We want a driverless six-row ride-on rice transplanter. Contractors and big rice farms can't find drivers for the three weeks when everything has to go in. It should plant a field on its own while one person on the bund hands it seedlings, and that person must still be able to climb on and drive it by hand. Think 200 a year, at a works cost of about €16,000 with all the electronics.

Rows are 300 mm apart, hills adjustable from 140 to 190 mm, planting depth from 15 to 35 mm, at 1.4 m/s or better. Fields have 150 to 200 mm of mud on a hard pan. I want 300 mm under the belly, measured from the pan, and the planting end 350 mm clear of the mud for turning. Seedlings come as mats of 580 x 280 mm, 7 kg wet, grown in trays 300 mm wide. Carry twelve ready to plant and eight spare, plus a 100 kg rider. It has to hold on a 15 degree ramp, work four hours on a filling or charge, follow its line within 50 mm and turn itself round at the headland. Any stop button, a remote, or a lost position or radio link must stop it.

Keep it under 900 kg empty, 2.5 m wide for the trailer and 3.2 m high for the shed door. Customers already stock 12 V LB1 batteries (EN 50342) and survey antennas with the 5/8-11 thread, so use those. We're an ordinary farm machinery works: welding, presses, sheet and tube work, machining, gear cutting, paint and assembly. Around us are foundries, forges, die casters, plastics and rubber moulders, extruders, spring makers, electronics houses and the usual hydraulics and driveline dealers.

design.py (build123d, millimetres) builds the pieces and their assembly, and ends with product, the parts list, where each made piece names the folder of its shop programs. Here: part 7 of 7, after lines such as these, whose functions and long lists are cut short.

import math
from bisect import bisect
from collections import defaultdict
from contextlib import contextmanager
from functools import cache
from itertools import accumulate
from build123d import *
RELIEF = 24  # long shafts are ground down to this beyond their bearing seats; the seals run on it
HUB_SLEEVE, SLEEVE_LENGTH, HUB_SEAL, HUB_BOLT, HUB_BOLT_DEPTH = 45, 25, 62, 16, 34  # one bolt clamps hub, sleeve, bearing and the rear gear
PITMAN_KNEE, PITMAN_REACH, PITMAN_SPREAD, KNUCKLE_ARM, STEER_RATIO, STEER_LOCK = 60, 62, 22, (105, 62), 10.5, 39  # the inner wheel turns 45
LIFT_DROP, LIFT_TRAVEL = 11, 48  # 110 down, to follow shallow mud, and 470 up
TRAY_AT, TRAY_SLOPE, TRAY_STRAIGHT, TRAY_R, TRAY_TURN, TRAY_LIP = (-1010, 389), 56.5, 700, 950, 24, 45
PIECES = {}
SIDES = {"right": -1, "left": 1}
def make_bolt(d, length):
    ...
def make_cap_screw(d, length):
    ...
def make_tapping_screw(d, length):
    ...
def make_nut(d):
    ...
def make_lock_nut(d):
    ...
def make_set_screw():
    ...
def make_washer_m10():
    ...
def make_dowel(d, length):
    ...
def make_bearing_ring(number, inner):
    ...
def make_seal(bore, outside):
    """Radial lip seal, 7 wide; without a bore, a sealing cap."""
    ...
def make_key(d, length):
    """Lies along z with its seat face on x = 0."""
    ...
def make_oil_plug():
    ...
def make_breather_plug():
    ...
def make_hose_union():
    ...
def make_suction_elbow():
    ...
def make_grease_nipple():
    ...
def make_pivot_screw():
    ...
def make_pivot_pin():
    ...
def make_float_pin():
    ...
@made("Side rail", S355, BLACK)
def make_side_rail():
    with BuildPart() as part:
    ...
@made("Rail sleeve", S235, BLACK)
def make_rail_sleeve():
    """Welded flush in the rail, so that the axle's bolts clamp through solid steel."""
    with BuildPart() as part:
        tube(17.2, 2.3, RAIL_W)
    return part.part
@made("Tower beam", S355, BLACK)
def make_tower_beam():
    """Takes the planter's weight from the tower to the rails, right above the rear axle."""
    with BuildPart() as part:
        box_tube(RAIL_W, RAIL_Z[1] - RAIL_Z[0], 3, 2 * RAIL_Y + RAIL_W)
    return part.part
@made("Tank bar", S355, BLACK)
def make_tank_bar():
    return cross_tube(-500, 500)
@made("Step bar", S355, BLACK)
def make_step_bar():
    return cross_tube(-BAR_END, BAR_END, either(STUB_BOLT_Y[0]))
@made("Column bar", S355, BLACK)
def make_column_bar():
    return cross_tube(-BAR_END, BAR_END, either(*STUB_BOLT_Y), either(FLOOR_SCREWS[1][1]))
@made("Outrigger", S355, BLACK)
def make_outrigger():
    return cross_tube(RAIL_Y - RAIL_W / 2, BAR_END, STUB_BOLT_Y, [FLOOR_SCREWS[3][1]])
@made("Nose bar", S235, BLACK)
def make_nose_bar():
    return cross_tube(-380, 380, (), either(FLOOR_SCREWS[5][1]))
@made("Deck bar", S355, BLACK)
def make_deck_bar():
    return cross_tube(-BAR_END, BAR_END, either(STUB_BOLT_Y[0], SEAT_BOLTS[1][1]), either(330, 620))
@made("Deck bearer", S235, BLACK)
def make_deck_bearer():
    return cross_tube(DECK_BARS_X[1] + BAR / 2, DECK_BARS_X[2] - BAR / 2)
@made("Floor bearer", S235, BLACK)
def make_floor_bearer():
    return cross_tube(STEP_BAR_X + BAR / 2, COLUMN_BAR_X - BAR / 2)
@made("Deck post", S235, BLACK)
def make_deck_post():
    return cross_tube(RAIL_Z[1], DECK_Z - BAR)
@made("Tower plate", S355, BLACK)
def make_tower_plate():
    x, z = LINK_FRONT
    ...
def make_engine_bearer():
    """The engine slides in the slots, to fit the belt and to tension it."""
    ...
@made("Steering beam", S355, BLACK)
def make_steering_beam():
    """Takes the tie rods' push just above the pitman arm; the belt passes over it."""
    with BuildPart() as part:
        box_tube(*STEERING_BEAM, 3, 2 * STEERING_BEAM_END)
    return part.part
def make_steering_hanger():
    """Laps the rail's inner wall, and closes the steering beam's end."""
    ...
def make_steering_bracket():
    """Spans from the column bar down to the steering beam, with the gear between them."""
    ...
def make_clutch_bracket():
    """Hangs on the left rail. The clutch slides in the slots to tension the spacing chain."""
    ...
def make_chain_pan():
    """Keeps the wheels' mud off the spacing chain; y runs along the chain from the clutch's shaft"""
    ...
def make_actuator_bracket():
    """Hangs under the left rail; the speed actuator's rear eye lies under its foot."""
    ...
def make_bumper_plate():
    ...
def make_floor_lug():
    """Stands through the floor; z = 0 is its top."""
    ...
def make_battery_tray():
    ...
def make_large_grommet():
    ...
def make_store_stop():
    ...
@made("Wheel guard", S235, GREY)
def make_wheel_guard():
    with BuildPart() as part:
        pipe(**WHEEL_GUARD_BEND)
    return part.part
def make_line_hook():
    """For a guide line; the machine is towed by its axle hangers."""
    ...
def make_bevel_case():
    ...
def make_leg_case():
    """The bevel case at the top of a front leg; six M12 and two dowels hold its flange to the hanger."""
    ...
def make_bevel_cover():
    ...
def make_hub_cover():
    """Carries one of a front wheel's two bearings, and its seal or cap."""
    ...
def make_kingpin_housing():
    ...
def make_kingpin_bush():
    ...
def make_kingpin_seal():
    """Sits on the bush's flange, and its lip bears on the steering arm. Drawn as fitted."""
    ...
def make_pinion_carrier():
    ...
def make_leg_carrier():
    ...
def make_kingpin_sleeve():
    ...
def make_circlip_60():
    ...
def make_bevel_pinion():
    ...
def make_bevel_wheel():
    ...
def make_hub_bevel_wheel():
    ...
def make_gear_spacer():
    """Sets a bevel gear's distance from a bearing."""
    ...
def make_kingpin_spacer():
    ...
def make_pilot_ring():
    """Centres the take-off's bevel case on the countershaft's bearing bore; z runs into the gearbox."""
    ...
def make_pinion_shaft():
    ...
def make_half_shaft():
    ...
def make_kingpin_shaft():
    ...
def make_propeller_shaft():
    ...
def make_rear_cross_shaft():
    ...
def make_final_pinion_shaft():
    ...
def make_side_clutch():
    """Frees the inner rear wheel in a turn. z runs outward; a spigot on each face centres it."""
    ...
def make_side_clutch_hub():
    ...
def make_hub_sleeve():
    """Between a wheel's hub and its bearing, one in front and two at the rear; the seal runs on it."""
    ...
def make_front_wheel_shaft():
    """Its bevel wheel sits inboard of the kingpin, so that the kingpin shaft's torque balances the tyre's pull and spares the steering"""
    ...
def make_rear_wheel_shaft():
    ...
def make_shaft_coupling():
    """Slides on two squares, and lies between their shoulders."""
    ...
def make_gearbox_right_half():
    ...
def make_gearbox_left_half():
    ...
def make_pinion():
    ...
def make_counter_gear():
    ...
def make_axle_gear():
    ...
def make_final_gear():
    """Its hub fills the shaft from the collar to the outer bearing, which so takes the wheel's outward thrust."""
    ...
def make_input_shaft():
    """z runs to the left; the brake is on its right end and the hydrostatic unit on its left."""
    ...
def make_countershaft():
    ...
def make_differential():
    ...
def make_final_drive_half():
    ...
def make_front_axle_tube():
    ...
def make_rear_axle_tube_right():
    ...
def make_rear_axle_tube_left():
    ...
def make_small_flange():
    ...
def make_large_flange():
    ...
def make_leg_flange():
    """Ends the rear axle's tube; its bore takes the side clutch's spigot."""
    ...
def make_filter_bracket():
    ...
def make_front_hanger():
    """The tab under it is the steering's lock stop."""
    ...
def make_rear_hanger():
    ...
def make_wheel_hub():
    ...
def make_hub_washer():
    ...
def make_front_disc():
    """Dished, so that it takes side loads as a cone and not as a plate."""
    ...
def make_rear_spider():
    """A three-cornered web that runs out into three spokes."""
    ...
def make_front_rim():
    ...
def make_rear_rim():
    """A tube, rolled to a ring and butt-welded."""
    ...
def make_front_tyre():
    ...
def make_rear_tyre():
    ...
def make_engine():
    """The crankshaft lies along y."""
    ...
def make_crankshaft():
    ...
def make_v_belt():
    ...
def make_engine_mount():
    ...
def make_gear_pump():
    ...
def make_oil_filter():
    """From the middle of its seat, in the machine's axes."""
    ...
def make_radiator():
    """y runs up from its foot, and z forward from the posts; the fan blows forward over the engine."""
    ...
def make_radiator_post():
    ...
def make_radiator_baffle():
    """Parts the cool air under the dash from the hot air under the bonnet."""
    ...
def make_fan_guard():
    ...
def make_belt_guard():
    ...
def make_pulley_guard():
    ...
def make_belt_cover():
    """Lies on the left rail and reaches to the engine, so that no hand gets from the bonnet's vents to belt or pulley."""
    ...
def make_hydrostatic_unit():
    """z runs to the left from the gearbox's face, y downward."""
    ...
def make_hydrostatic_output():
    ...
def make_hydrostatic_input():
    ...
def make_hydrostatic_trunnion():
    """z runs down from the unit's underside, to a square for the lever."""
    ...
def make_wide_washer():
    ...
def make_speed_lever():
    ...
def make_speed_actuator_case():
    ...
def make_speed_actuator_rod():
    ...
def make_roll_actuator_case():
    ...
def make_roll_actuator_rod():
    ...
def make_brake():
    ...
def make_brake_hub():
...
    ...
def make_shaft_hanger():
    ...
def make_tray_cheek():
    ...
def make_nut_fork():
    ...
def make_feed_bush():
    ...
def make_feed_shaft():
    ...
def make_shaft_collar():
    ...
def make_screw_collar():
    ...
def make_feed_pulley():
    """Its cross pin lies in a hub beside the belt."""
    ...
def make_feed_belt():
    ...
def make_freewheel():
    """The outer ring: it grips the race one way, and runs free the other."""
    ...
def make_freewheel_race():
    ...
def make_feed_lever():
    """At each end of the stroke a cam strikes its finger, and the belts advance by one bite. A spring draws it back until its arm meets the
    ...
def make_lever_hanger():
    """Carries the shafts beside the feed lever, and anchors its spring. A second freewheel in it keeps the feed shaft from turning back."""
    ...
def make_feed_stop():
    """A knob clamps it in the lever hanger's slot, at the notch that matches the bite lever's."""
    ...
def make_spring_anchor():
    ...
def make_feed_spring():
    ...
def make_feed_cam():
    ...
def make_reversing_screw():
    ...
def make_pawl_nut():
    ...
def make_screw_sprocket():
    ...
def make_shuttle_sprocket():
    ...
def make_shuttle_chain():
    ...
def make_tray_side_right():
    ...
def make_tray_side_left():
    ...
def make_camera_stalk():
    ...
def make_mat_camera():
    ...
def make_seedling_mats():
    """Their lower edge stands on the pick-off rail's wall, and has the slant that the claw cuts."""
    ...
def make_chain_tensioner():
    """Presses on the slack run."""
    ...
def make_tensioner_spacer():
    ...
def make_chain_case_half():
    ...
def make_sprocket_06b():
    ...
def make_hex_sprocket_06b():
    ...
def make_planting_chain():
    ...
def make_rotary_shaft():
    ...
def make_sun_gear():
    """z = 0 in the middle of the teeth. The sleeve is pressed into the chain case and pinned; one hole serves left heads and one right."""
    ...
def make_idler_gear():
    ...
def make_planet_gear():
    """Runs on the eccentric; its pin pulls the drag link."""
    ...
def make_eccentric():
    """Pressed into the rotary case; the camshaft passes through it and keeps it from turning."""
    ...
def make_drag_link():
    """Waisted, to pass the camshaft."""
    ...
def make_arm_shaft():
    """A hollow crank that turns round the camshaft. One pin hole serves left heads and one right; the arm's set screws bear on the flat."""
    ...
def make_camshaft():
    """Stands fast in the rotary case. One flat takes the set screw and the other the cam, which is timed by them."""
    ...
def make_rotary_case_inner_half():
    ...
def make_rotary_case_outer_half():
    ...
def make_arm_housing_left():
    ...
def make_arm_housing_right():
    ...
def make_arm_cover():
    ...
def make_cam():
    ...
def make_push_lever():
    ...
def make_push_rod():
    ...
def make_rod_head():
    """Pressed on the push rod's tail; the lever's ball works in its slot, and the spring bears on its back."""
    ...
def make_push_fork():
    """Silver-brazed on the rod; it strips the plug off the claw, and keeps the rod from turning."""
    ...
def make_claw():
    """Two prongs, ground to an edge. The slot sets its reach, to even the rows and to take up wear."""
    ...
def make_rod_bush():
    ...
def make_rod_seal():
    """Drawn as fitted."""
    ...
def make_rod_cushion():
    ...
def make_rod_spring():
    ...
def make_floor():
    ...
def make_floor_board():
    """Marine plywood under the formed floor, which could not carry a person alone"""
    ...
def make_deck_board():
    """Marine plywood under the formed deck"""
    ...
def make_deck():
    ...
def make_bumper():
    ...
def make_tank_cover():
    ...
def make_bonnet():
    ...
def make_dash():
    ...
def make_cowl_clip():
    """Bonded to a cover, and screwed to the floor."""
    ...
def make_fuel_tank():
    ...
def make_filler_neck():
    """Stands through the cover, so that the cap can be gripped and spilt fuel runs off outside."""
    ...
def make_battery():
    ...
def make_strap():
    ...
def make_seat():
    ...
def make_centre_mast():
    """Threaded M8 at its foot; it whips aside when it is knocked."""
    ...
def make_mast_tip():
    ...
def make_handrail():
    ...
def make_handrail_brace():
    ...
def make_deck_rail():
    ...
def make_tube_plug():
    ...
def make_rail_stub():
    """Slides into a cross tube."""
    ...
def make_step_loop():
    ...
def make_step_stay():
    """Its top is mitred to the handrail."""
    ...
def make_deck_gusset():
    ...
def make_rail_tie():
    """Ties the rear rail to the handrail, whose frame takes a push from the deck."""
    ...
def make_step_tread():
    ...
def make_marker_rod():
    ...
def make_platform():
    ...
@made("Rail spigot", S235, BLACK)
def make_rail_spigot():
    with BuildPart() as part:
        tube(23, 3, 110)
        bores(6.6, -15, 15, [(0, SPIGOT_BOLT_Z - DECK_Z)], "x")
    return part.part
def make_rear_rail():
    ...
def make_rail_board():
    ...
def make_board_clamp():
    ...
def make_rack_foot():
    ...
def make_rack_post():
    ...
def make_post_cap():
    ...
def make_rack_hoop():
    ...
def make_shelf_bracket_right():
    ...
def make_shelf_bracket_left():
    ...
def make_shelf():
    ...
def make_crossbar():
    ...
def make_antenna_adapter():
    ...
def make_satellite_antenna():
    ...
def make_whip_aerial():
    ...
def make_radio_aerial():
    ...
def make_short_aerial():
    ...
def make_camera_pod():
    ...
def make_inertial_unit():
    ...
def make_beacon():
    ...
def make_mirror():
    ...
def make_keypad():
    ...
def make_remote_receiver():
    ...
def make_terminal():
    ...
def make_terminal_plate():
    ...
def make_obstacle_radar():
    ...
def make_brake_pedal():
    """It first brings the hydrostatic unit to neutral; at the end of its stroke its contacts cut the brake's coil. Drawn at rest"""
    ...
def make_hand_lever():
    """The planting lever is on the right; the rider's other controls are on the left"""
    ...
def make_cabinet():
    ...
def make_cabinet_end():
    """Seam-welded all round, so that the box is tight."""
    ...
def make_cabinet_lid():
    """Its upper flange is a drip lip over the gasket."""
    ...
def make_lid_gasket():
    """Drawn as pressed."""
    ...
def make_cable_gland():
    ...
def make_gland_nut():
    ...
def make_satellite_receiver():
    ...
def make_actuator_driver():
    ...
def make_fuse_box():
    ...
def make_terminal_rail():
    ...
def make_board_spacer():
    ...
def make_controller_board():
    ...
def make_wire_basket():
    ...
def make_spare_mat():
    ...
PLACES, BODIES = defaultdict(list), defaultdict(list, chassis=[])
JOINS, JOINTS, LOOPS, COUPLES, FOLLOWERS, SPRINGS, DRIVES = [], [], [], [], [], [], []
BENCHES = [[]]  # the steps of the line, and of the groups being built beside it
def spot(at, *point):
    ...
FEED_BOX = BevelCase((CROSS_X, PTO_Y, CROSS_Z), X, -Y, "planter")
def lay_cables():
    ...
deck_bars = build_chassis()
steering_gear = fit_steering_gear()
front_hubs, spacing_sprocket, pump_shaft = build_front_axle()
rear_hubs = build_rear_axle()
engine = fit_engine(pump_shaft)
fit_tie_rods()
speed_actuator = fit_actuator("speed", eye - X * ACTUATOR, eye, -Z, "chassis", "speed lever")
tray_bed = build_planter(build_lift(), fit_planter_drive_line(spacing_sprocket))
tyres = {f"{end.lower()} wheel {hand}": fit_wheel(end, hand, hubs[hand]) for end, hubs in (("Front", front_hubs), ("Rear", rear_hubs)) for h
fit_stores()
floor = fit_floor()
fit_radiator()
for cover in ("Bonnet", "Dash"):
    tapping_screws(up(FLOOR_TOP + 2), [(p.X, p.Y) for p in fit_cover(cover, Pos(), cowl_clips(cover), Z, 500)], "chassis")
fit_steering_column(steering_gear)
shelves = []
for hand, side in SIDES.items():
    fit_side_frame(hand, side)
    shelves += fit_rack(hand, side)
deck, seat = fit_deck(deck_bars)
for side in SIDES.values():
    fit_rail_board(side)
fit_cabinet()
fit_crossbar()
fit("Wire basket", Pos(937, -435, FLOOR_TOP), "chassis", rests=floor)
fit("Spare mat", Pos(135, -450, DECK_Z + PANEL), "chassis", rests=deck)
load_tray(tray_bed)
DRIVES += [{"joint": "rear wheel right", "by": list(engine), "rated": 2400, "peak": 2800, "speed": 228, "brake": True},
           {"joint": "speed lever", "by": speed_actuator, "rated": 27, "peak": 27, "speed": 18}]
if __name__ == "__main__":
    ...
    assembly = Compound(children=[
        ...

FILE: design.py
        *[at * make_steering_hanger() for at in PLACES["Steering hanger"]],  # Steering hanger
        *[at * make_radiator_post() for at in PLACES["Radiator post"]],  # Radiator post
        *[at * make_engine_bearer() for at in PLACES["Engine bearer"]],  # Engine bearer
        *[at * make_steering_bracket() for at in PLACES["Steering bracket"]],  # Steering bracket
        *[at * make_clutch_bracket() for at in PLACES["Clutch bracket"]],  # Clutch bracket
        *[at * make_actuator_bracket() for at in PLACES["Actuator bracket"]],  # Actuator bracket
        *[at * make_bumper_plate() for at in PLACES["Bumper plate"]],  # Bumper plate
        *[at * make_floor_lug() for at in PLACES["Floor lug"]],  # Floor lug
        *[at * make_line_hook() for at in PLACES["Line hook"]],  # Line hook
        *[at * make_battery_tray() for at in PLACES["Battery tray"]],  # Battery tray
        *[at * make_store_stop() for at in PLACES["Store stop"]],  # Store stop
        *[at * make_large_grommet() for at in PLACES["Large grommet"]],  # Large grommet
        *[at * make_steering_gear() for at in PLACES["Steering gear"]],  # Steering gear
        *[at * make_steering_gear_input() for at in PLACES["Steering gear input"]],  # Steering gear input
        *[at * make_steering_gear_output() for at in PLACES["Steering gear output"]],  # Steering gear output
        *[at * make_pitman_arm() for at in PLACES["Pitman arm"]],  # Pitman arm
        *[at * make_hub_washer() for at in PLACES["Hub washer"]],  # Hub washer
        *[at * make_bolt(10, 30) for at in PLACES["Bolt M10x30"]],  # Bolt M10x30
        *[at * make_gearbox_right_half() for at in PLACES["Gearbox right half"]],  # Gearbox right half
        *[at * make_pilot_ring() for at in PLACES["Pilot ring"]],  # Pilot ring
        *[at * make_bevel_case() for at in PLACES["Bevel case"]],  # Bevel case
        *[at * make_grease_nipple() for at in PLACES["Grease nipple"]],  # Grease nipple
        *[at * make_bolt(8, 25) for at in PLACES["Bolt M8x25"]],  # Bolt M8x25
        *[at * make_bearing_ring(6007, True) for at in PLACES["Bearing 6007 inner ring"]],  # Bearing 6007 inner ring
        *[at * make_bearing_ring(6007, False) for at in PLACES["Bearing 6007 outer ring"]],  # Bearing 6007 outer ring
        *[at * make_bearing_ring(6205, True) for at in PLACES["Bearing 6205 inner ring"]],  # Bearing 6205 inner ring
        *[at * make_bearing_ring(6205, False) for at in PLACES["Bearing 6205 outer ring"]],  # Bearing 6205 outer ring
        *[at * make_countershaft() for at in PLACES["Countershaft"]],  # Countershaft
        *[at * make_key(25, 28) for at in PLACES["Key 8x28"]],  # Key 8x28
        *[at * make_pinion() for at in PLACES["Pinion"]],  # Pinion
        *[at * make_gear_spacer() for at in PLACES["Gear spacer"]],  # Gear spacer
        *[at * make_key(25, 22) for at in PLACES["Key 8x22"]],  # Key 8x22
        *[at * make_differential() for at in PLACES["Differential"]],  # Differential
        *[at * make_key(45, 22) for at in PLACES["Key 14x22"]],  # Key 14x22
        *[at * make_axle_gear() for at in PLACES["Axle gear"]],  # Axle gear
        *[at * make_counter_gear() for at in PLACES["Counter gear"]],  # Counter gear
        *[at * make_bevel_pinion() for at in PLACES["Bevel pinion"]],  # Bevel pinion
        *[at * make_input_shaft() for at in PLACES["Input shaft"]],  # Input shaft
        *[at * make_gearbox_left_half() for at in PLACES["Gearbox left half"]],  # Gearbox left half
        *[at * make_lock_nut(8) for at in PLACES["Lock nut M8"]],  # Lock nut M8
        *[at * make_oil_plug() for at in PLACES["Oil plug"]],  # Oil plug
        *[at * make_suction_elbow() for at in PLACES["Suction elbow"]],  # Suction elbow
        *[at * make_hose_union() for at in PLACES["Hose union"]],  # Hose union
        *[at * make_breather_plug() for at in PLACES["Breather plug"]],  # Breather plug
        *[at * make_brake() for at in PLACES["Brake"]],  # Brake
        *[at * make_brake_hub() for at in PLACES["Brake hub"]],  # Brake hub
        *[at * make_hydrostatic_unit() for at in PLACES["Hydrostatic unit"]],  # Hydrostatic unit
        *[at * make_hydrostatic_output() for at in PLACES["Hydrostatic output"]],  # Hydrostatic output
        *[at * make_hydrostatic_input() for at in PLACES["Hydrostatic input"]],  # Hydrostatic input
        *[at * make_hydrostatic_trunnion() for at in PLACES["Hydrostatic trunnion"]],  # Hydrostatic trunnion
        *[at * make_speed_lever() for at in PLACES["Speed lever"]],  # Speed lever
        *[at * make_wide_washer() for at in PLACES["Wide washer"]],  # Wide washer
        *[at * make_bolt(6, 12) for at in PLACES["Bolt M6x12"]],  # Bolt M6x12
        *[at * make_propeller_shaft() for at in PLACES["Propeller shaft"]],  # Propeller shaft
        *[at * make_key(25, 56) for at in PLACES["Key 8x56"]],  # Key 8x56
        *[at * make_bevel_wheel() for at in PLACES["Bevel wheel"]],  # Bevel wheel
        *[at * make_bevel_cover() for at in PLACES["Bevel cover"]],  # Bevel cover
        *[at * make_seal(RELIEF, 40) for at in PLACES["Seal 24x40"]],  # Seal 24x40
        *[at * make_seal(25, 40) for at in PLACES["Seal 25x40"]],  # Seal 25x40
        *[at * make_bolt(8, 30) for at in PLACES["Bolt M8x30"]],  # Bolt M8x30
        *[at * make_seal(0, 40) for at in PLACES["Sealing cap 40"]],  # Sealing cap 40
        *[at * make_spacing_sprocket_large() for at in PLACES["Spacing sprocket large"]],  # Spacing sprocket large
        *[at * make_set_screw() for at in PLACES["Set screw"]],  # Set screw
        *[at * make_shaft_coupling() for at in PLACES["Shaft coupling"]],  # Shaft coupling
        *[at * make_small_flange() for at in PLACES["Small flange"]],  # Small flange
        *[at * make_front_axle_tube() for at in PLACES["Front axle tube"]],  # Front axle tube
        *[at * make_front_hanger() for at in PLACES["Front hanger"]],  # Front hanger
        *[at * make_bolt(8, 20) for at in PLACES["Bolt M8x20"]],  # Bolt M8x20
        *[at * make_kingpin_shaft() for at in PLACES["Kingpin shaft"]],  # Kingpin shaft
        *[at * make_bearing_ring("NJ205", True) for at in PLACES["Bearing NJ205 inner ring"]],  # Bearing NJ205 inner ring
        *[at * make_bearing_ring("NJ205", False) for at in PLACES["Bearing NJ205 outer ring"]],  # Bearing NJ205 outer ring
        *[at * make_kingpin_sleeve() for at in PLACES["Kingpin sleeve"]],  # Kingpin sleeve
        *[at * make_front_wheel_shaft() for at in PLACES["Front wheel shaft"]],  # Front wheel shaft
        *[at * make_key(35, 56) for at in PLACES["Key 10x56"]],  # Key 10x56
        *[at * make_hub_bevel_wheel() for at in PLACES["Hub bevel wheel"]],  # Hub bevel wheel
        *[at * make_hub_cover() for at in PLACES["Hub cover"]],  # Hub cover
        *[at * make_seal(HUB_SLEEVE, HUB_SEAL) for at in PLACES["Seal 45x62"]],  # Seal 45x62
        *[at * make_hub_sleeve() for at in PLACES["Hub sleeve"]],  # Hub sleeve
        *[at * make_steering_arm() for at in PLACES["Steering arm"]],  # Steering arm
        *[at * make_kingpin_housing() for at in PLACES["Kingpin housing"]],  # Kingpin housing
        *[at * make_kingpin_bush() for at in PLACES["Kingpin bush"]],  # Kingpin bush
        *[at * make_kingpin_seal() for at in PLACES["Kingpin seal"]],  # Kingpin seal
        *[at * make_circlip_60() for at in PLACES["Circlip 60"]],  # Circlip 60
        *[at * make_half_shaft() for at in PLACES["Half shaft"]],  # Half shaft
        *[at * make_leg_case() for at in PLACES["Leg case"]],  # Leg case
        *[at * make_leg_carrier() for at in PLACES["Leg carrier"]],  # Leg carrier
        *[at * make_seal(RELIEF, 52) for at in PLACES["Seal 24x52"]],  # Seal 24x52
        *[at * make_bolt(12, 35) for at in PLACES["Bolt M12x35"]],  # Bolt M12x35
        *[at * make_pinion_carrier() for at in PLACES["Pinion carrier"]],  # Pinion carrier
        *[at * make_kingpin_spacer() for at in PLACES["Kingpin spacer"]],  # Kingpin spacer
        *[at * make_filter_bracket() for at in PLACES["Filter bracket"]],  # Filter bracket
        *[at * make_oil_filter() for at in PLACES["Oil filter"]],  # Oil filter
        *[at * make_bolt(12, 70) for at in PLACES["Bolt M12x70"]],  # Bolt M12x70
        *[at * make_lock_nut(12) for at in PLACES["Lock nut M12"]],  # Lock nut M12
        *[at * make_pinion_shaft() for at in PLACES["Pinion shaft"]],  # Pinion shaft
        *[at * make_rear_cross_shaft() for at in PLACES["Rear cross shaft"]],  # Rear cross shaft
        *[at * make_large_flange() for at in PLACES["Large flange"]],  # Large flange
        *[at * make_rear_axle_tube_right() for at in PLACES["Rear axle tube right"]],  # Rear axle tube right
        *[at * make_rear_hanger() for at in PLACES["Rear hanger"]],  # Rear hanger
        *[at * make_leg_flange() for at in PLACES["Leg flange"]],  # Leg flange
        *[at * make_bolt(8, 40) for at in PLACES["Bolt M8x40"]],  # Bolt M8x40
        *[at * make_side_clutch() for at in PLACES["Side clutch"]],  # Side clutch
        *[at * make_side_clutch_hub() for at in PLACES["Side clutch hub"]],  # Side clutch hub
        *[at * make_final_pinion_shaft() for at in PLACES["Final pinion shaft"]],  # Final pinion shaft
        *[at * make_final_drive_half() for at in PLACES["Final drive half"]],  # Final drive half
        *[at * make_bolt(12, 30) for at in PLACES["Bolt M12x30"]],  # Bolt M12x30
        *[at * make_dowel(8, 20) for at in PLACES["Dowel 8x20"]],  # Dowel 8x20
        *[at * make_bearing_ring(6207, True) for at in PLACES["Bearing 6207 inner ring"]],  # Bearing 6207 inner ring
        *[at * make_bearing_ring(6207, False) for at in PLACES["Bearing 6207 outer ring"]],  # Bearing 6207 outer ring
        *[at * make_rear_wheel_shaft() for at in PLACES["Rear wheel shaft"]],  # Rear wheel shaft
        *[at * make_key(35, 28) for at in PLACES["Key 10x28"]],  # Key 10x28
        *[at * make_final_gear() for at in PLACES["Final gear"]],  # Final gear
        *[at * make_seal(0, HUB_SEAL) for at in PLACES["Sealing cap 62"]],  # Sealing cap 62
        *[at * make_bolt(8, 45) for at in PLACES["Bolt M8x45"]],  # Bolt M8x45
        *[at * make_rear_axle_tube_left() for at in PLACES["Rear axle tube left"]],  # Rear axle tube left
        *[at * make_tie_rod() for at in PLACES["Tie rod"]],  # Tie rod
        *[at * make_nut(12) for at in PLACES["Nut M12"]],  # Nut M12
        *[at * make_ball_stud() for at in PLACES["Ball stud"]],  # Ball stud
        *[at * make_ball_socket() for at in PLACES["Ball socket"]],  # Ball socket
        *[at * make_engine() for at in PLACES["Engine"]],  # Engine
        *[at * make_crankshaft() for at in PLACES["Crankshaft"]],  # Crankshaft
        *[at * make_engine_mount() for at in PLACES["Engine mount"]],  # Engine mount
        *[at * make_gear_pump() for at in PLACES["Gear pump"]],  # Gear pump
        *[at * make_washer_m10() for at in PLACES["Washer M10"]],  # Washer M10
        *[at * make_bolt(10, 20) for at in PLACES["Bolt M10x20"]],  # Bolt M10x20
        *[at * make_v_belt() for at in PLACES["V-belt"]],  # V-belt
        *[at * make_belt_cover() for at in PLACES["Belt cover"]],  # Belt cover
        *[at * make_fan_guard() for at in PLACES["Fan guard"]],  # Fan guard
        *[at * make_belt_guard() for at in PLACES["Belt guard"]],  # Belt guard
        *[at * make_pulley_guard() for at in PLACES["Pulley guard"]],  # Pulley guard
        *[at * make_radiator() for at in PLACES["Radiator"]],  # Radiator
        *[at * make_radiator_baffle() for at in PLACES["Radiator baffle"]],  # Radiator baffle
        *[at * make_speed_actuator_case() for at in PLACES["Speed actuator case"]],  # Speed actuator case
        *[at * make_speed_actuator_rod() for at in PLACES["Speed actuator rod"]],  # Speed actuator rod
        *[at * make_pivot_screw() for at in PLACES["Pivot screw"]],  # Pivot screw
        *[at * make_link_tie() for at in PLACES["Link tie"]],  # Link tie
        *[at * make_link_bar() for at in PLACES["Link bar"]],  # Link bar
        *[at * make_link_boss() for at in PLACES["Link boss"]],  # Link boss
        *[at * make_link_bush() for at in PLACES["Link bush"]],  # Link bush
        *[at * make_cylinder_barrel() for at in PLACES["Cylinder barrel"]],  # Cylinder barrel
        *[at * make_cylinder_rod() for at in PLACES["Cylinder rod"]],  # Cylinder rod
        *[at * make_link_pin() for at in PLACES["Link pin"]],  # Link pin
        *[at * make_pin_washer() for at in PLACES["Pin washer"]],  # Pin washer
        *[at * make_roll_plate() for at in PLACES["Roll plate"]],  # Roll plate
        *[at * make_hitch_plate() for at in PLACES["Hitch plate"]],  # Hitch plate
        *[at * make_roll_pin() for at in PLACES["Roll pin"]],  # Roll pin
        *[at * make_roll_arm() for at in PLACES["Roll arm"]],  # Roll arm
        *[at * make_junction_box() for at in PLACES["Junction box"]],  # Junction box
        *[at * make_lift_valve() for at in PLACES["Lift valve"]],  # Lift valve
        *[at * make_clutch_housing() for at in PLACES["Clutch housing"]],  # Clutch housing
        *[at * make_clutch_shaft() for at in PLACES["Clutch shaft"]],  # Clutch shaft
        *[at * make_spacing_sprocket_small() for at in PLACES["Spacing sprocket small"]],  # Spacing sprocket small
        *[at * make_spacing_chain() for at in PLACES["Spacing chain"]],  # Spacing chain
        *[at * make_chain_pan() for at in PLACES["Chain pan"]],  # Chain pan
        *[at * make_lock_nut(6) for at in PLACES["Lock nut M6"]],  # Lock nut M6
        *[at * make_flange_yoke() for at in PLACES["Flange yoke"]],  # Flange yoke
        *[at * make_cardan_cross() for at in PLACES["Cardan cross"]],  # Cardan cross
        *[at * make_cardan_tube() for at in PLACES["Cardan tube"]],  # Cardan tube
        *[at * make_cardan_bar() for at in PLACES["Cardan bar"]],  # Cardan bar
        *[at * make_bolt(8, 16) for at in PLACES["Bolt M8x16"]],  # Bolt M8x16
        *[at * make_planter_beam() for at in PLACES["Planter beam"]],  # Planter beam
        *[at * make_case_hanger() for at in PLACES["Case hanger"]],  # Case hanger

        *[at * make_feed_box_hanger() for at in PLACES["Feed box hanger"]],  # Feed box hanger
        *[at * make_screw_plate() for at in PLACES["Screw plate"]],  # Screw plate
        *[at * make_rail_pad() for at in PLACES["Rail pad"]],  # Rail pad
        *[at * make_roll_cheek() for at in PLACES["Roll cheek"]],  # Roll cheek
        *[at * make_roll_housing() for at in PLACES["Roll housing"]],  # Roll housing
        *[at * make_roll_bush() for at in PLACES["Roll bush"]],  # Roll bush
        *[at * make_roll_lug() for at in PLACES["Roll lug"]],  # Roll lug
        *[at * make_depth_quadrant() for at in PLACES["Depth quadrant"]],  # Depth quadrant
        *[at * make_bite_quadrant() for at in PLACES["Bite quadrant"]],  # Bite quadrant
        *[at * make_tray_stay() for at in PLACES["Tray stay"]],  # Tray stay
        *[at * make_stay_pad() for at in PLACES["Stay pad"]],  # Stay pad
        *[at * make_planter_guard_right() for at in PLACES["Planter guard right"]],  # Planter guard right
        *[at * make_beam_cap() for at in PLACES["Beam cap"]],  # Beam cap
        *[at * make_planter_guard_left() for at in PLACES["Planter guard left"]],  # Planter guard left
        *[at * make_chain_case_half() for at in PLACES["Chain case half"]],  # Chain case half
        *[at * make_bearing_ring(6003, True) for at in PLACES["Bearing 6003 inner ring"]],  # Bearing 6003 inner ring
        *[at * make_bearing_ring(6003, False) for at in PLACES["Bearing 6003 outer ring"]],  # Bearing 6003 outer ring
        *[at * make_bearing_ring(6005, True) for at in PLACES["Bearing 6005 inner ring"]],  # Bearing 6005 inner ring
        *[at * make_bearing_ring(6005, False) for at in PLACES["Bearing 6005 outer ring"]],  # Bearing 6005 outer ring
        *[at * make_rotary_shaft() for at in PLACES["Rotary shaft"]],  # Rotary shaft
        *[at * make_key(17, 20) for at in PLACES["Key 5x20"]],  # Key 5x20
        *[at * make_sprocket_06b() for at in PLACES["Sprocket 06B"]],  # Sprocket 06B
        *[at * make_hex_sprocket_06b() for at in PLACES["Hex sprocket 06B"]],  # Hex sprocket 06B
        *[at * make_planting_chain() for at in PLACES["Planting chain"]],  # Planting chain
        *[at * make_chain_tensioner() for at in PLACES["Chain tensioner"]],  # Chain tensioner
        *[at * make_rotary_case_inner_half() for at in PLACES["Rotary case inner half"]],  # Rotary case inner half
        *[at * make_seal(28, 40) for at in PLACES["Seal 28x40"]],  # Seal 28x40
        *[at * make_sun_gear() for at in PLACES["Sun gear"]],  # Sun gear
        *[at * make_dowel(10, 40) for at in PLACES["Dowel 10x40"]],  # Dowel 10x40
        *[at * make_camshaft() for at in PLACES["Camshaft"]],  # Camshaft
        *[at * make_eccentric() for at in PLACES["Eccentric"]],  # Eccentric
        *[at * make_idler_gear() for at in PLACES["Idler gear"]],  # Idler gear
        *[at * make_planet_gear() for at in PLACES["Planet gear"]],  # Planet gear
        *[at * make_dowel(6, 14) for at in PLACES["Dowel 6x14"]],  # Dowel 6x14
        *[at * make_drag_link() for at in PLACES["Drag link"]],  # Drag link
        *[at * make_arm_shaft() for at in PLACES["Arm shaft"]],  # Arm shaft
        *[at * make_dowel(6, 10) for at in PLACES["Dowel 6x10"]],  # Dowel 6x10
        *[at * make_bearing_ring(6804, True) for at in PLACES["Bearing 6804 inner ring"]],  # Bearing 6804 inner ring
        *[at * make_bearing_ring(6804, False) for at in PLACES["Bearing 6804 outer ring"]],  # Bearing 6804 outer ring
        *[at * make_rotary_case_outer_half() for at in PLACES["Rotary case outer half"]],  # Rotary case outer half
        *[at * make_cap_screw(5, 25) for at in PLACES["Screw M5x25"]],  # Screw M5x25
        *[at * make_seal(20, 28) for at in PLACES["Seal 20x28"]],  # Seal 20x28
        *[at * make_arm_housing_right() for at in PLACES["Arm housing right"]],  # Arm housing right
        *[at * make_rod_bush() for at in PLACES["Rod bush"]],  # Rod bush
        *[at * make_rod_seal() for at in PLACES["Rod seal"]],  # Rod seal
        *[at * make_dowel(6, 32) for at in PLACES["Dowel 6x32"]],  # Dowel 6x32
        *[at * make_rod_spring() for at in PLACES["Rod spring"]],  # Rod spring
        *[at * make_cam() for at in PLACES["Cam"]],  # Cam
        *[at * make_rod_head() for at in PLACES["Rod head"]],  # Rod head
        *[at * make_rod_cushion() for at in PLACES["Rod cushion"]],  # Rod cushion
        *[at * make_push_rod() for at in PLACES["Push rod"]],  # Push rod
        *[at * make_push_fork() for at in PLACES["Push fork"]],  # Push fork
        *[at * make_dowel(6, 24) for at in PLACES["Dowel 6x24"]],  # Dowel 6x24
        *[at * make_push_lever() for at in PLACES["Push lever"]],  # Push lever
        *[at * make_arm_cover() for at in PLACES["Arm cover"]],  # Arm cover
        *[at * make_cap_screw(5, 12) for at in PLACES["Screw M5x12"]],  # Screw M5x12
        *[at * make_claw() for at in PLACES["Claw"]],  # Claw
        *[at * make_cap_screw(6, 12) for at in PLACES["Screw M6x12"]],  # Screw M6x12
        *[at * make_dowel(5, 12) for at in PLACES["Dowel 5x12"]],  # Dowel 5x12
        *[at * make_arm_housing_left() for at in PLACES["Arm housing left"]],  # Arm housing left
        *[at * make_cross_shaft() for at in PLACES["Cross shaft"]],  # Cross shaft
        *[at * make_shuttle_sprocket() for at in PLACES["Shuttle sprocket"]],  # Shuttle sprocket
        *[at * make_companion_flange() for at in PLACES["Companion flange"]],  # Companion flange
        *[at * make_feed_box_sleeve() for at in PLACES["Feed box sleeve"]],  # Feed box sleeve
        *[at * make_dowel(4, 30) for at in PLACES["Dowel 4x30"]],  # Dowel 4x30
        *[at * make_bolt(8, 80) for at in PLACES["Bolt M8x80"]],  # Bolt M8x80
        *[at * make_roll_actuator_case() for at in PLACES["Roll actuator case"]],  # Roll actuator case
        *[at * make_roll_actuator_rod() for at in PLACES["Roll actuator rod"]],  # Roll actuator rod
        *[at * make_reversing_screw() for at in PLACES["Reversing screw"]],  # Reversing screw
        *[at * make_pawl_nut() for at in PLACES["Pawl nut"]],  # Pawl nut
        *[at * make_screw_sprocket() for at in PLACES["Screw sprocket"]],  # Screw sprocket
        *[at * make_feed_cam() for at in PLACES["Feed cam"]],  # Feed cam
        *[at * make_screw_collar() for at in PLACES["Screw collar"]],  # Screw collar
        *[at * make_screw_bush() for at in PLACES["Screw bush"]],  # Screw bush
        *[at * make_shuttle_chain() for at in PLACES["Shuttle chain"]],  # Shuttle chain
        *[at * make_tensioner_spacer() for at in PLACES["Tensioner spacer"]],  # Tensioner spacer
        *[at * make_shuttle_chain_guard() for at in PLACES["Shuttle chain guard"]],  # Shuttle chain guard
        *[at * make_bolt(6, 60) for at in PLACES["Bolt M6x60"]],  # Bolt M6x60
        *[at * make_pick_off_rail() for at in PLACES["Pick-off rail"]],  # Pick-off rail
        *[at * make_rail_guide() for at in PLACES["Rail guide"]],  # Rail guide
        *[at * make_tray_bed() for at in PLACES["Tray bed"]],  # Tray bed
        *[at * make_lane_divider() for at in PLACES["Lane divider"]],  # Lane divider
        *[at * make_tray_rail() for at in PLACES["Tray rail"]],  # Tray rail
        *[at * make_shaft_hanger() for at in PLACES["Shaft hanger"]],  # Shaft hanger
        *[at * make_lever_hanger() for at in PLACES["Lever hanger"]],  # Lever hanger
        *[at * make_nut_fork() for at in PLACES["Nut fork"]],  # Nut fork
        *[at * make_tray_cheek() for at in PLACES["Tray cheek"]],  # Tray cheek
        *[at * make_camera_stalk() for at in PLACES["Camera stalk"]],  # Camera stalk
        *[at * make_feed_bush() for at in PLACES["Feed bush"]],  # Feed bush
        *[at * make_freewheel() for at in PLACES["Freewheel"]],  # Freewheel
        *[at * make_freewheel_race() for at in PLACES["Freewheel race"]],  # Freewheel race
        *[at * make_spring_anchor() for at in PLACES["Spring anchor"]],  # Spring anchor
        *[at * make_feed_lever() for at in PLACES["Feed lever"]],  # Feed lever
        *[at * make_feed_stop() for at in PLACES["Feed stop"]],  # Feed stop
        *[at * make_feed_pulley() for at in PLACES["Feed pulley"]],  # Feed pulley
        *[at * make_feed_belt() for at in PLACES["Feed belt"]],  # Feed belt
        *[at * make_shaft_collar() for at in PLACES["Shaft collar"]],  # Shaft collar
        *[at * make_feed_shaft() for at in PLACES["Feed shaft"]],  # Feed shaft
        *[at * make_feed_spring() for at in PLACES["Feed spring"]],  # Feed spring
        *[at * make_tray_shoe() for at in PLACES["Tray shoe"]],  # Tray shoe
        *[at * make_bolt(6, 25) for at in PLACES["Bolt M6x25"]],  # Bolt M6x25
        *[at * make_bolt(6, 16) for at in PLACES["Bolt M6x16"]],  # Bolt M6x16
        *[at * make_tray_side_right() for at in PLACES["Tray side right"]],  # Tray side right
        *[at * make_tray_side_left() for at in PLACES["Tray side left"]],  # Tray side left
        *[at * make_mat_camera() for at in PLACES["Mat camera"]],  # Mat camera
        *[at * make_depth_bush() for at in PLACES["Depth bush"]],  # Depth bush
        *[at * make_depth_arm() for at in PLACES["Depth arm"]],  # Depth arm
        *[at * make_depth_bar() for at in PLACES["Depth bar"]],  # Depth bar
        *[at * make_depth_lever() for at in PLACES["Depth lever"]],  # Depth lever
        *[at * make_clamp_knob() for at in PLACES["Clamp knob"]],  # Clamp knob
        *[at * make_bite_finger() for at in PLACES["Bite finger"]],  # Bite finger
        *[at * make_float() for at in PLACES["Float"]],  # Float
        *[at * make_well_nut() for at in PLACES["Well nut"]],  # Well nut
        *[at * make_pivot_bracket() for at in PLACES["Pivot bracket"]],  # Pivot bracket
        *[at * make_cap_screw(5, 16) for at in PLACES["Screw M5x16"]],  # Screw M5x16
        *[at * make_float_bracket() for at in PLACES["Float bracket"]],  # Float bracket
        *[at * make_pivot_pin() for at in PLACES["Pivot pin"]],  # Pivot pin
        *[at * make_float_pin() for at in PLACES["Float pin"]],  # Float pin
        *[at * make_float_sensor() for at in PLACES["Float sensor"]],  # Float sensor
        *[at * make_float_sensor_shaft() for at in PLACES["Float sensor shaft"]],  # Float sensor shaft
        *[at * make_sensor_lever() for at in PLACES["Sensor lever"]],  # Sensor lever
        *[at * make_sensing_spring() for at in PLACES["Sensing spring"]],  # Sensing spring
        *[at * make_marker_foot() for at in PLACES["Marker foot"]],  # Marker foot
        *[at * make_marker_arm() for at in PLACES["Marker arm"]],  # Marker arm
        *[at * make_marker_socket() for at in PLACES["Marker socket"]],  # Marker socket
        *[at * make_marker_stub() for at in PLACES["Marker stub"]],  # Marker stub
        *[at * make_marker_pin() for at in PLACES["Marker pin"]],  # Marker pin
        *[at * make_front_disc() for at in PLACES["Front disc"]],  # Front disc
        *[at * make_front_rim() for at in PLACES["Front rim"]],  # Front rim
        *[at * make_front_tyre() for at in PLACES["Front tyre"]],  # Front tyre
        *[at * make_bolt(16, 40) for at in PLACES["Bolt M16x40"]],  # Bolt M16x40
        *[at * make_wheel_hub() for at in PLACES["Wheel hub"]],  # Wheel hub
        *[at * make_rear_spider() for at in PLACES["Rear spider"]],  # Rear spider
        *[at * make_rear_rim() for at in PLACES["Rear rim"]],  # Rear rim
        *[at * make_rear_tyre() for at in PLACES["Rear tyre"]],  # Rear tyre
        *[at * make_fuel_tank() for at in PLACES["Fuel tank"]],  # Fuel tank
        *[at * make_strap() for at in PLACES["Strap"]],  # Strap
        *[at * make_battery() for at in PLACES["Battery"]],  # Battery
        *[at * make_tank_cover() for at in PLACES["Tank cover"]],  # Tank cover
        *[at * make_cowl_clip() for at in PLACES["Cowl clip"]],  # Cowl clip
        *[at * make_filler_neck() for at in PLACES["Filler neck"]],  # Filler neck
        *[at * make_lock_nut(5) for at in PLACES["Lock nut M5"]],  # Lock nut M5
        *[at * make_floor_board() for at in PLACES["Floor board"]],  # Floor board
        *[at * make_floor() for at in PLACES["Floor"]],  # Floor
        *[at * make_centre_mast() for at in PLACES["Centre mast"]],  # Centre mast
        *[at * make_nut(8) for at in PLACES["Nut M8"]],  # Nut M8
        *[at * make_mast_tip() for at in PLACES["Mast tip"]],  # Mast tip
        *[at * make_obstacle_radar() for at in PLACES["Obstacle radar"]],  # Obstacle radar
        *[at * make_brake_pedal() for at in PLACES["Brake pedal"]],  # Brake pedal
        *[at * make_tapping_screw(4.8, 13) for at in PLACES["Tapping screw 4.8x13"]],  # Tapping screw 4.8x13
        *[at * make_bolt(6, 45) for at in PLACES["Bolt M6x45"]],  # Bolt M6x45
        *[at * make_bumper() for at in PLACES["Bumper"]],  # Bumper
        *[at * make_bonnet() for at in PLACES["Bonnet"]],  # Bonnet
        *[at * make_dash() for at in PLACES["Dash"]],  # Dash
        *[at * make_column_tube() for at in PLACES["Column tube"]],  # Column tube
        *[at * make_motor_flange() for at in PLACES["Motor flange"]],  # Motor flange
        *[at * make_hand_lever() for at in PLACES["Hand lever"]],  # Hand lever
        *[at * make_steering_shaft() for at in PLACES["Steering shaft"]],  # Steering shaft
        *[at * make_key(20, 28) for at in PLACES["Key 6x28"]],  # Key 6x28
        *[at * make_steering_motor() for at in PLACES["Steering motor"]],  # Steering motor
        *[at * make_steering_rotor() for at in PLACES["Steering rotor"]],  # Steering rotor
        *[at * make_steering_wheel() for at in PLACES["Steering wheel"]],  # Steering wheel
        *[at * make_handrail() for at in PLACES["Handrail"]],  # Handrail
        *[at * make_deck_rail() for at in PLACES["Deck rail"]],  # Deck rail
        *[at * make_handrail_brace() for at in PLACES["Handrail brace"]],  # Handrail brace
        *[at * make_rail_stub() for at in PLACES["Rail stub"]],  # Rail stub
        *[at * make_step_loop() for at in PLACES["Step loop"]],  # Step loop
        *[at * make_step_tread() for at in PLACES["Step tread"]],  # Step tread
        *[at * make_step_stay() for at in PLACES["Step stay"]],  # Step stay
        *[at * make_deck_gusset() for at in PLACES["Deck gusset"]],  # Deck gusset
        *[at * make_marker_rod() for at in PLACES["Marker rod"]],  # Marker rod
        *[at * make_tube_plug() for at in PLACES["Tube plug"]],  # Tube plug
        *[at * make_keypad() for at in PLACES["Keypad"]],  # Keypad
        *[at * make_platform() for at in PLACES["Platform"]],  # Platform
        *[at * make_rack_foot() for at in PLACES["Rack foot"]],  # Rack foot
        *[at * make_rack_post() for at in PLACES["Rack post"]],  # Rack post
        *[at * make_post_cap() for at in PLACES["Post cap"]],  # Post cap
        *[at * make_rack_hoop() for at in PLACES["Rack hoop"]],  # Rack hoop
        *[at * make_shelf_bracket_right() for at in PLACES["Shelf bracket right"]],  # Shelf bracket right
        *[at * make_terminal_plate() for at in PLACES["Terminal plate"]],  # Terminal plate
        *[at * make_terminal() for at in PLACES["Terminal"]],  # Terminal
        *[at * make_bolt(8, 55) for at in PLACES["Bolt M8x55"]],  # Bolt M8x55
        *[at * make_shelf() for at in PLACES["Shelf"]],  # Shelf
        *[at * make_shelf_bracket_left() for at in PLACES["Shelf bracket left"]],  # Shelf bracket left
        *[at * make_deck_board() for at in PLACES["Deck board"]],  # Deck board
        *[at * make_deck() for at in PLACES["Deck"]],  # Deck
        *[at * make_seat() for at in PLACES["Seat"]],  # Seat
        *[at * make_rear_rail() for at in PLACES["Rear rail"]],  # Rear rail
        *[at * make_rail_tie() for at in PLACES["Rail tie"]],  # Rail tie
        *[at * make_rail_board() for at in PLACES["Rail board"]],  # Rail board
        *[at * make_board_clamp() for at in PLACES["Board clamp"]],  # Board clamp
        *[at * make_remote_receiver() for at in PLACES["Remote receiver"]],  # Remote receiver
        *[at * make_cabinet() for at in PLACES["Cabinet"]],  # Cabinet
        *[at * make_cabinet_end() for at in PLACES["Cabinet end"]],  # Cabinet end
        *[at * make_cable_gland() for at in PLACES["Cable gland"]],  # Cable gland
        *[at * make_gland_nut() for at in PLACES["Gland nut"]],  # Gland nut
        *[at * make_actuator_driver() for at in PLACES["Actuator driver"]],  # Actuator driver
        *[at * make_satellite_receiver() for at in PLACES["Satellite receiver"]],  # Satellite receiver
        *[at * make_fuse_box() for at in PLACES["Fuse box"]],  # Fuse box
        *[at * make_terminal_rail() for at in PLACES["Terminal rail"]],  # Terminal rail
        *[at * make_board_spacer() for at in PLACES["Board spacer"]],  # Board spacer
        *[at * make_cap_screw(3, 6) for at in PLACES["Screw M3x6"]],  # Screw M3x6
        *[at * make_controller_board() for at in PLACES["Controller board"]],  # Controller board
        *[at * make_cabinet_lid() for at in PLACES["Cabinet lid"]],  # Cabinet lid
        *[at * make_lid_gasket() for at in PLACES["Lid gasket"]],  # Lid gasket
        *[at * make_crossbar() for at in PLACES["Crossbar"]],  # Crossbar
        *[at * make_whip_aerial() for at in PLACES["Whip aerial"]],  # Whip aerial
        *[at * make_radio_aerial() for at in PLACES["Radio aerial"]],  # Radio aerial
        *[at * make_short_aerial() for at in PLACES["Short aerial"]],  # Short aerial
        *[at * make_camera_pod() for at in PLACES["Camera pod"]],  # Camera pod
        *[at * make_inertial_unit() for at in PLACES["Inertial unit"]],  # Inertial unit
        *[at * make_beacon() for at in PLACES["Beacon"]],  # Beacon
        *[at * make_mirror() for at in PLACES["Mirror"]],  # Mirror
        *[at * make_antenna_adapter() for at in PLACES["Antenna adapter"]],  # Antenna adapter
        *[at * make_satellite_antenna() for at in PLACES["Satellite antenna"]],  # Satellite antenna
        *[at * make_wire_basket() for at in PLACES["Wire basket"]],  # Wire basket
        *[at * make_spare_mat() for at in PLACES["Spare mat"]],  # Spare mat
        *[at * make_seedling_mats() for at in PLACES["Seedling mats"]],  # Seedling mats
        *[at * make_hold_down_spacer() for at in PLACES["Hold-down spacer"]],  # Hold-down spacer
        *[at * make_hold_down_bar() for at in PLACES["Hold-down bar"]],  # Hold-down bar
        *[at * make_hold_down_rod() for at in PLACES["Hold-down rod"]],  # Hold-down rod
        *[at * make_bolt(6, 70) for at in PLACES["Bolt M6x70"]],  # Bolt M6x70
    ])

    product = {
        "name": "Driverless six-row rice transplanter",
        "yearly": 200,

        "pieces": {name: PIECES[name] for name in PLACES},
        "bodies": BODIES,
        # Case joints and covers are sealed with flange compound; screws in tapped holes are set with sealing thread locker.
        # Gearbox and final drives run in oil. Bevel cases, chain cases, rotary cases and arms are packed with fluid grease.
        # The tyres are bonded to their rims as they are vulcanised.
        "joins": JOINS,
        "joints": JOINTS,
        "stops": [{"joint": "steering", "at": side * STEER_LOCK, "between": [f"Steering arm-{k}", f"Front hanger-{k}"]} for k, side in enumerate(SIDES.values(), 1)],
        "loops": LOOPS,
        "couples": COUPLES,
        "followers": FOLLOWERS,
        "springs": SPRINGS,
        "drives": DRIVES,
        "tools": [{"on": tray_bed, "at": spot(TRAY, TRAY_STRAIGHT / 2, 0, 0), "payload_kg": 84}],  # twelve wet mats
        "rolls": {"along": [1, 0, 0], "wheels": [list(wheel) for wheel in tyres.items()], "driven_by": "rear wheel right"},
        # Supply: alternator 14 V 40 A and battery 12 V 44 Ah. The starter has its own unfused lead; a 100 A fuse on the battery feeds the cabinet,
        # whose feed and return are both 16 mm2.
        # The key switch on the column works the main relay, without which both rails are dead, and the glow and start relays.
        # Stop rail, 12 V 55 A, through the stop relay, which the mushroom buttons on column and keypad and the remote control open:
        #   steering motor 20 A (its own driver, on CAN); speed actuator 5 A and roll actuator 10 A (actuator driver);
        #   side clutches 4 A each (junction box); and from the controller board's switches the brake and the hydrostatic unit's bypass valve 3 A,
        #   planting clutch 4 A, lift valve 2 A and fuel solenoid 2 A. Without it the engine stops, the drive is free and springs to neutral,
        #   the brake is on and the lift holds.
        #   One contact of the brake pedal lies in series with the coils of brake and bypass valve, the other with the speed actuator's clutch.
        #   The brake coil's feed is also the junction box's enable input, so the side clutches close whenever the brake goes on.
        # Kept rail, 12 V 20 A: controller board, satellite receiver, terminal, inertial unit, radar, cameras, beacon, governor; fan 11 A on its own fuse.
        # 5 V 0.5 A from the controller board, with one input each. Terminal "sensors": float, steering angle, speed and roll actuators, speed pick-up,
        #   planting lever. Terminal "controls": lift cylinder, clutch index, pedal, travel lever, throttle knob, fuel gauge.
        # Brake, clutches, valve, actuators, planter and remote receiver hang on the junction box, at the end of one trunk.
        "cables": lay_cables(),
        "order": BENCHES[0],
        "show": [{"move": {"rear wheel right": 206, "lift": 0, "planter": 0}, "seconds": 3, "steady": True},
                 {"move": {"lift": LIFT_TRAVEL, "planter": 0}, "seconds": 1.2},
                 {"move": {"steering": 30, "lift": LIFT_TRAVEL, "planter": 4}, "seconds": 1},
                 {"move": {"steering": 0, "planter": 0, "lift": 0}, "seconds": 1.3}],
        "carries": [{"on": [seat], "newtons": 1000}, {"on": shelves[:1], "newtons": 70}],
        # The gearbox halves are bolted together over mandrels in their bearing bores, reamed for their dowels, and kept as a pair.
        "tolerances": {"together": [["Gearbox right half", "Gearbox left half"]]},
        "spec": {"grams": 800000, "volts": 12},
    }
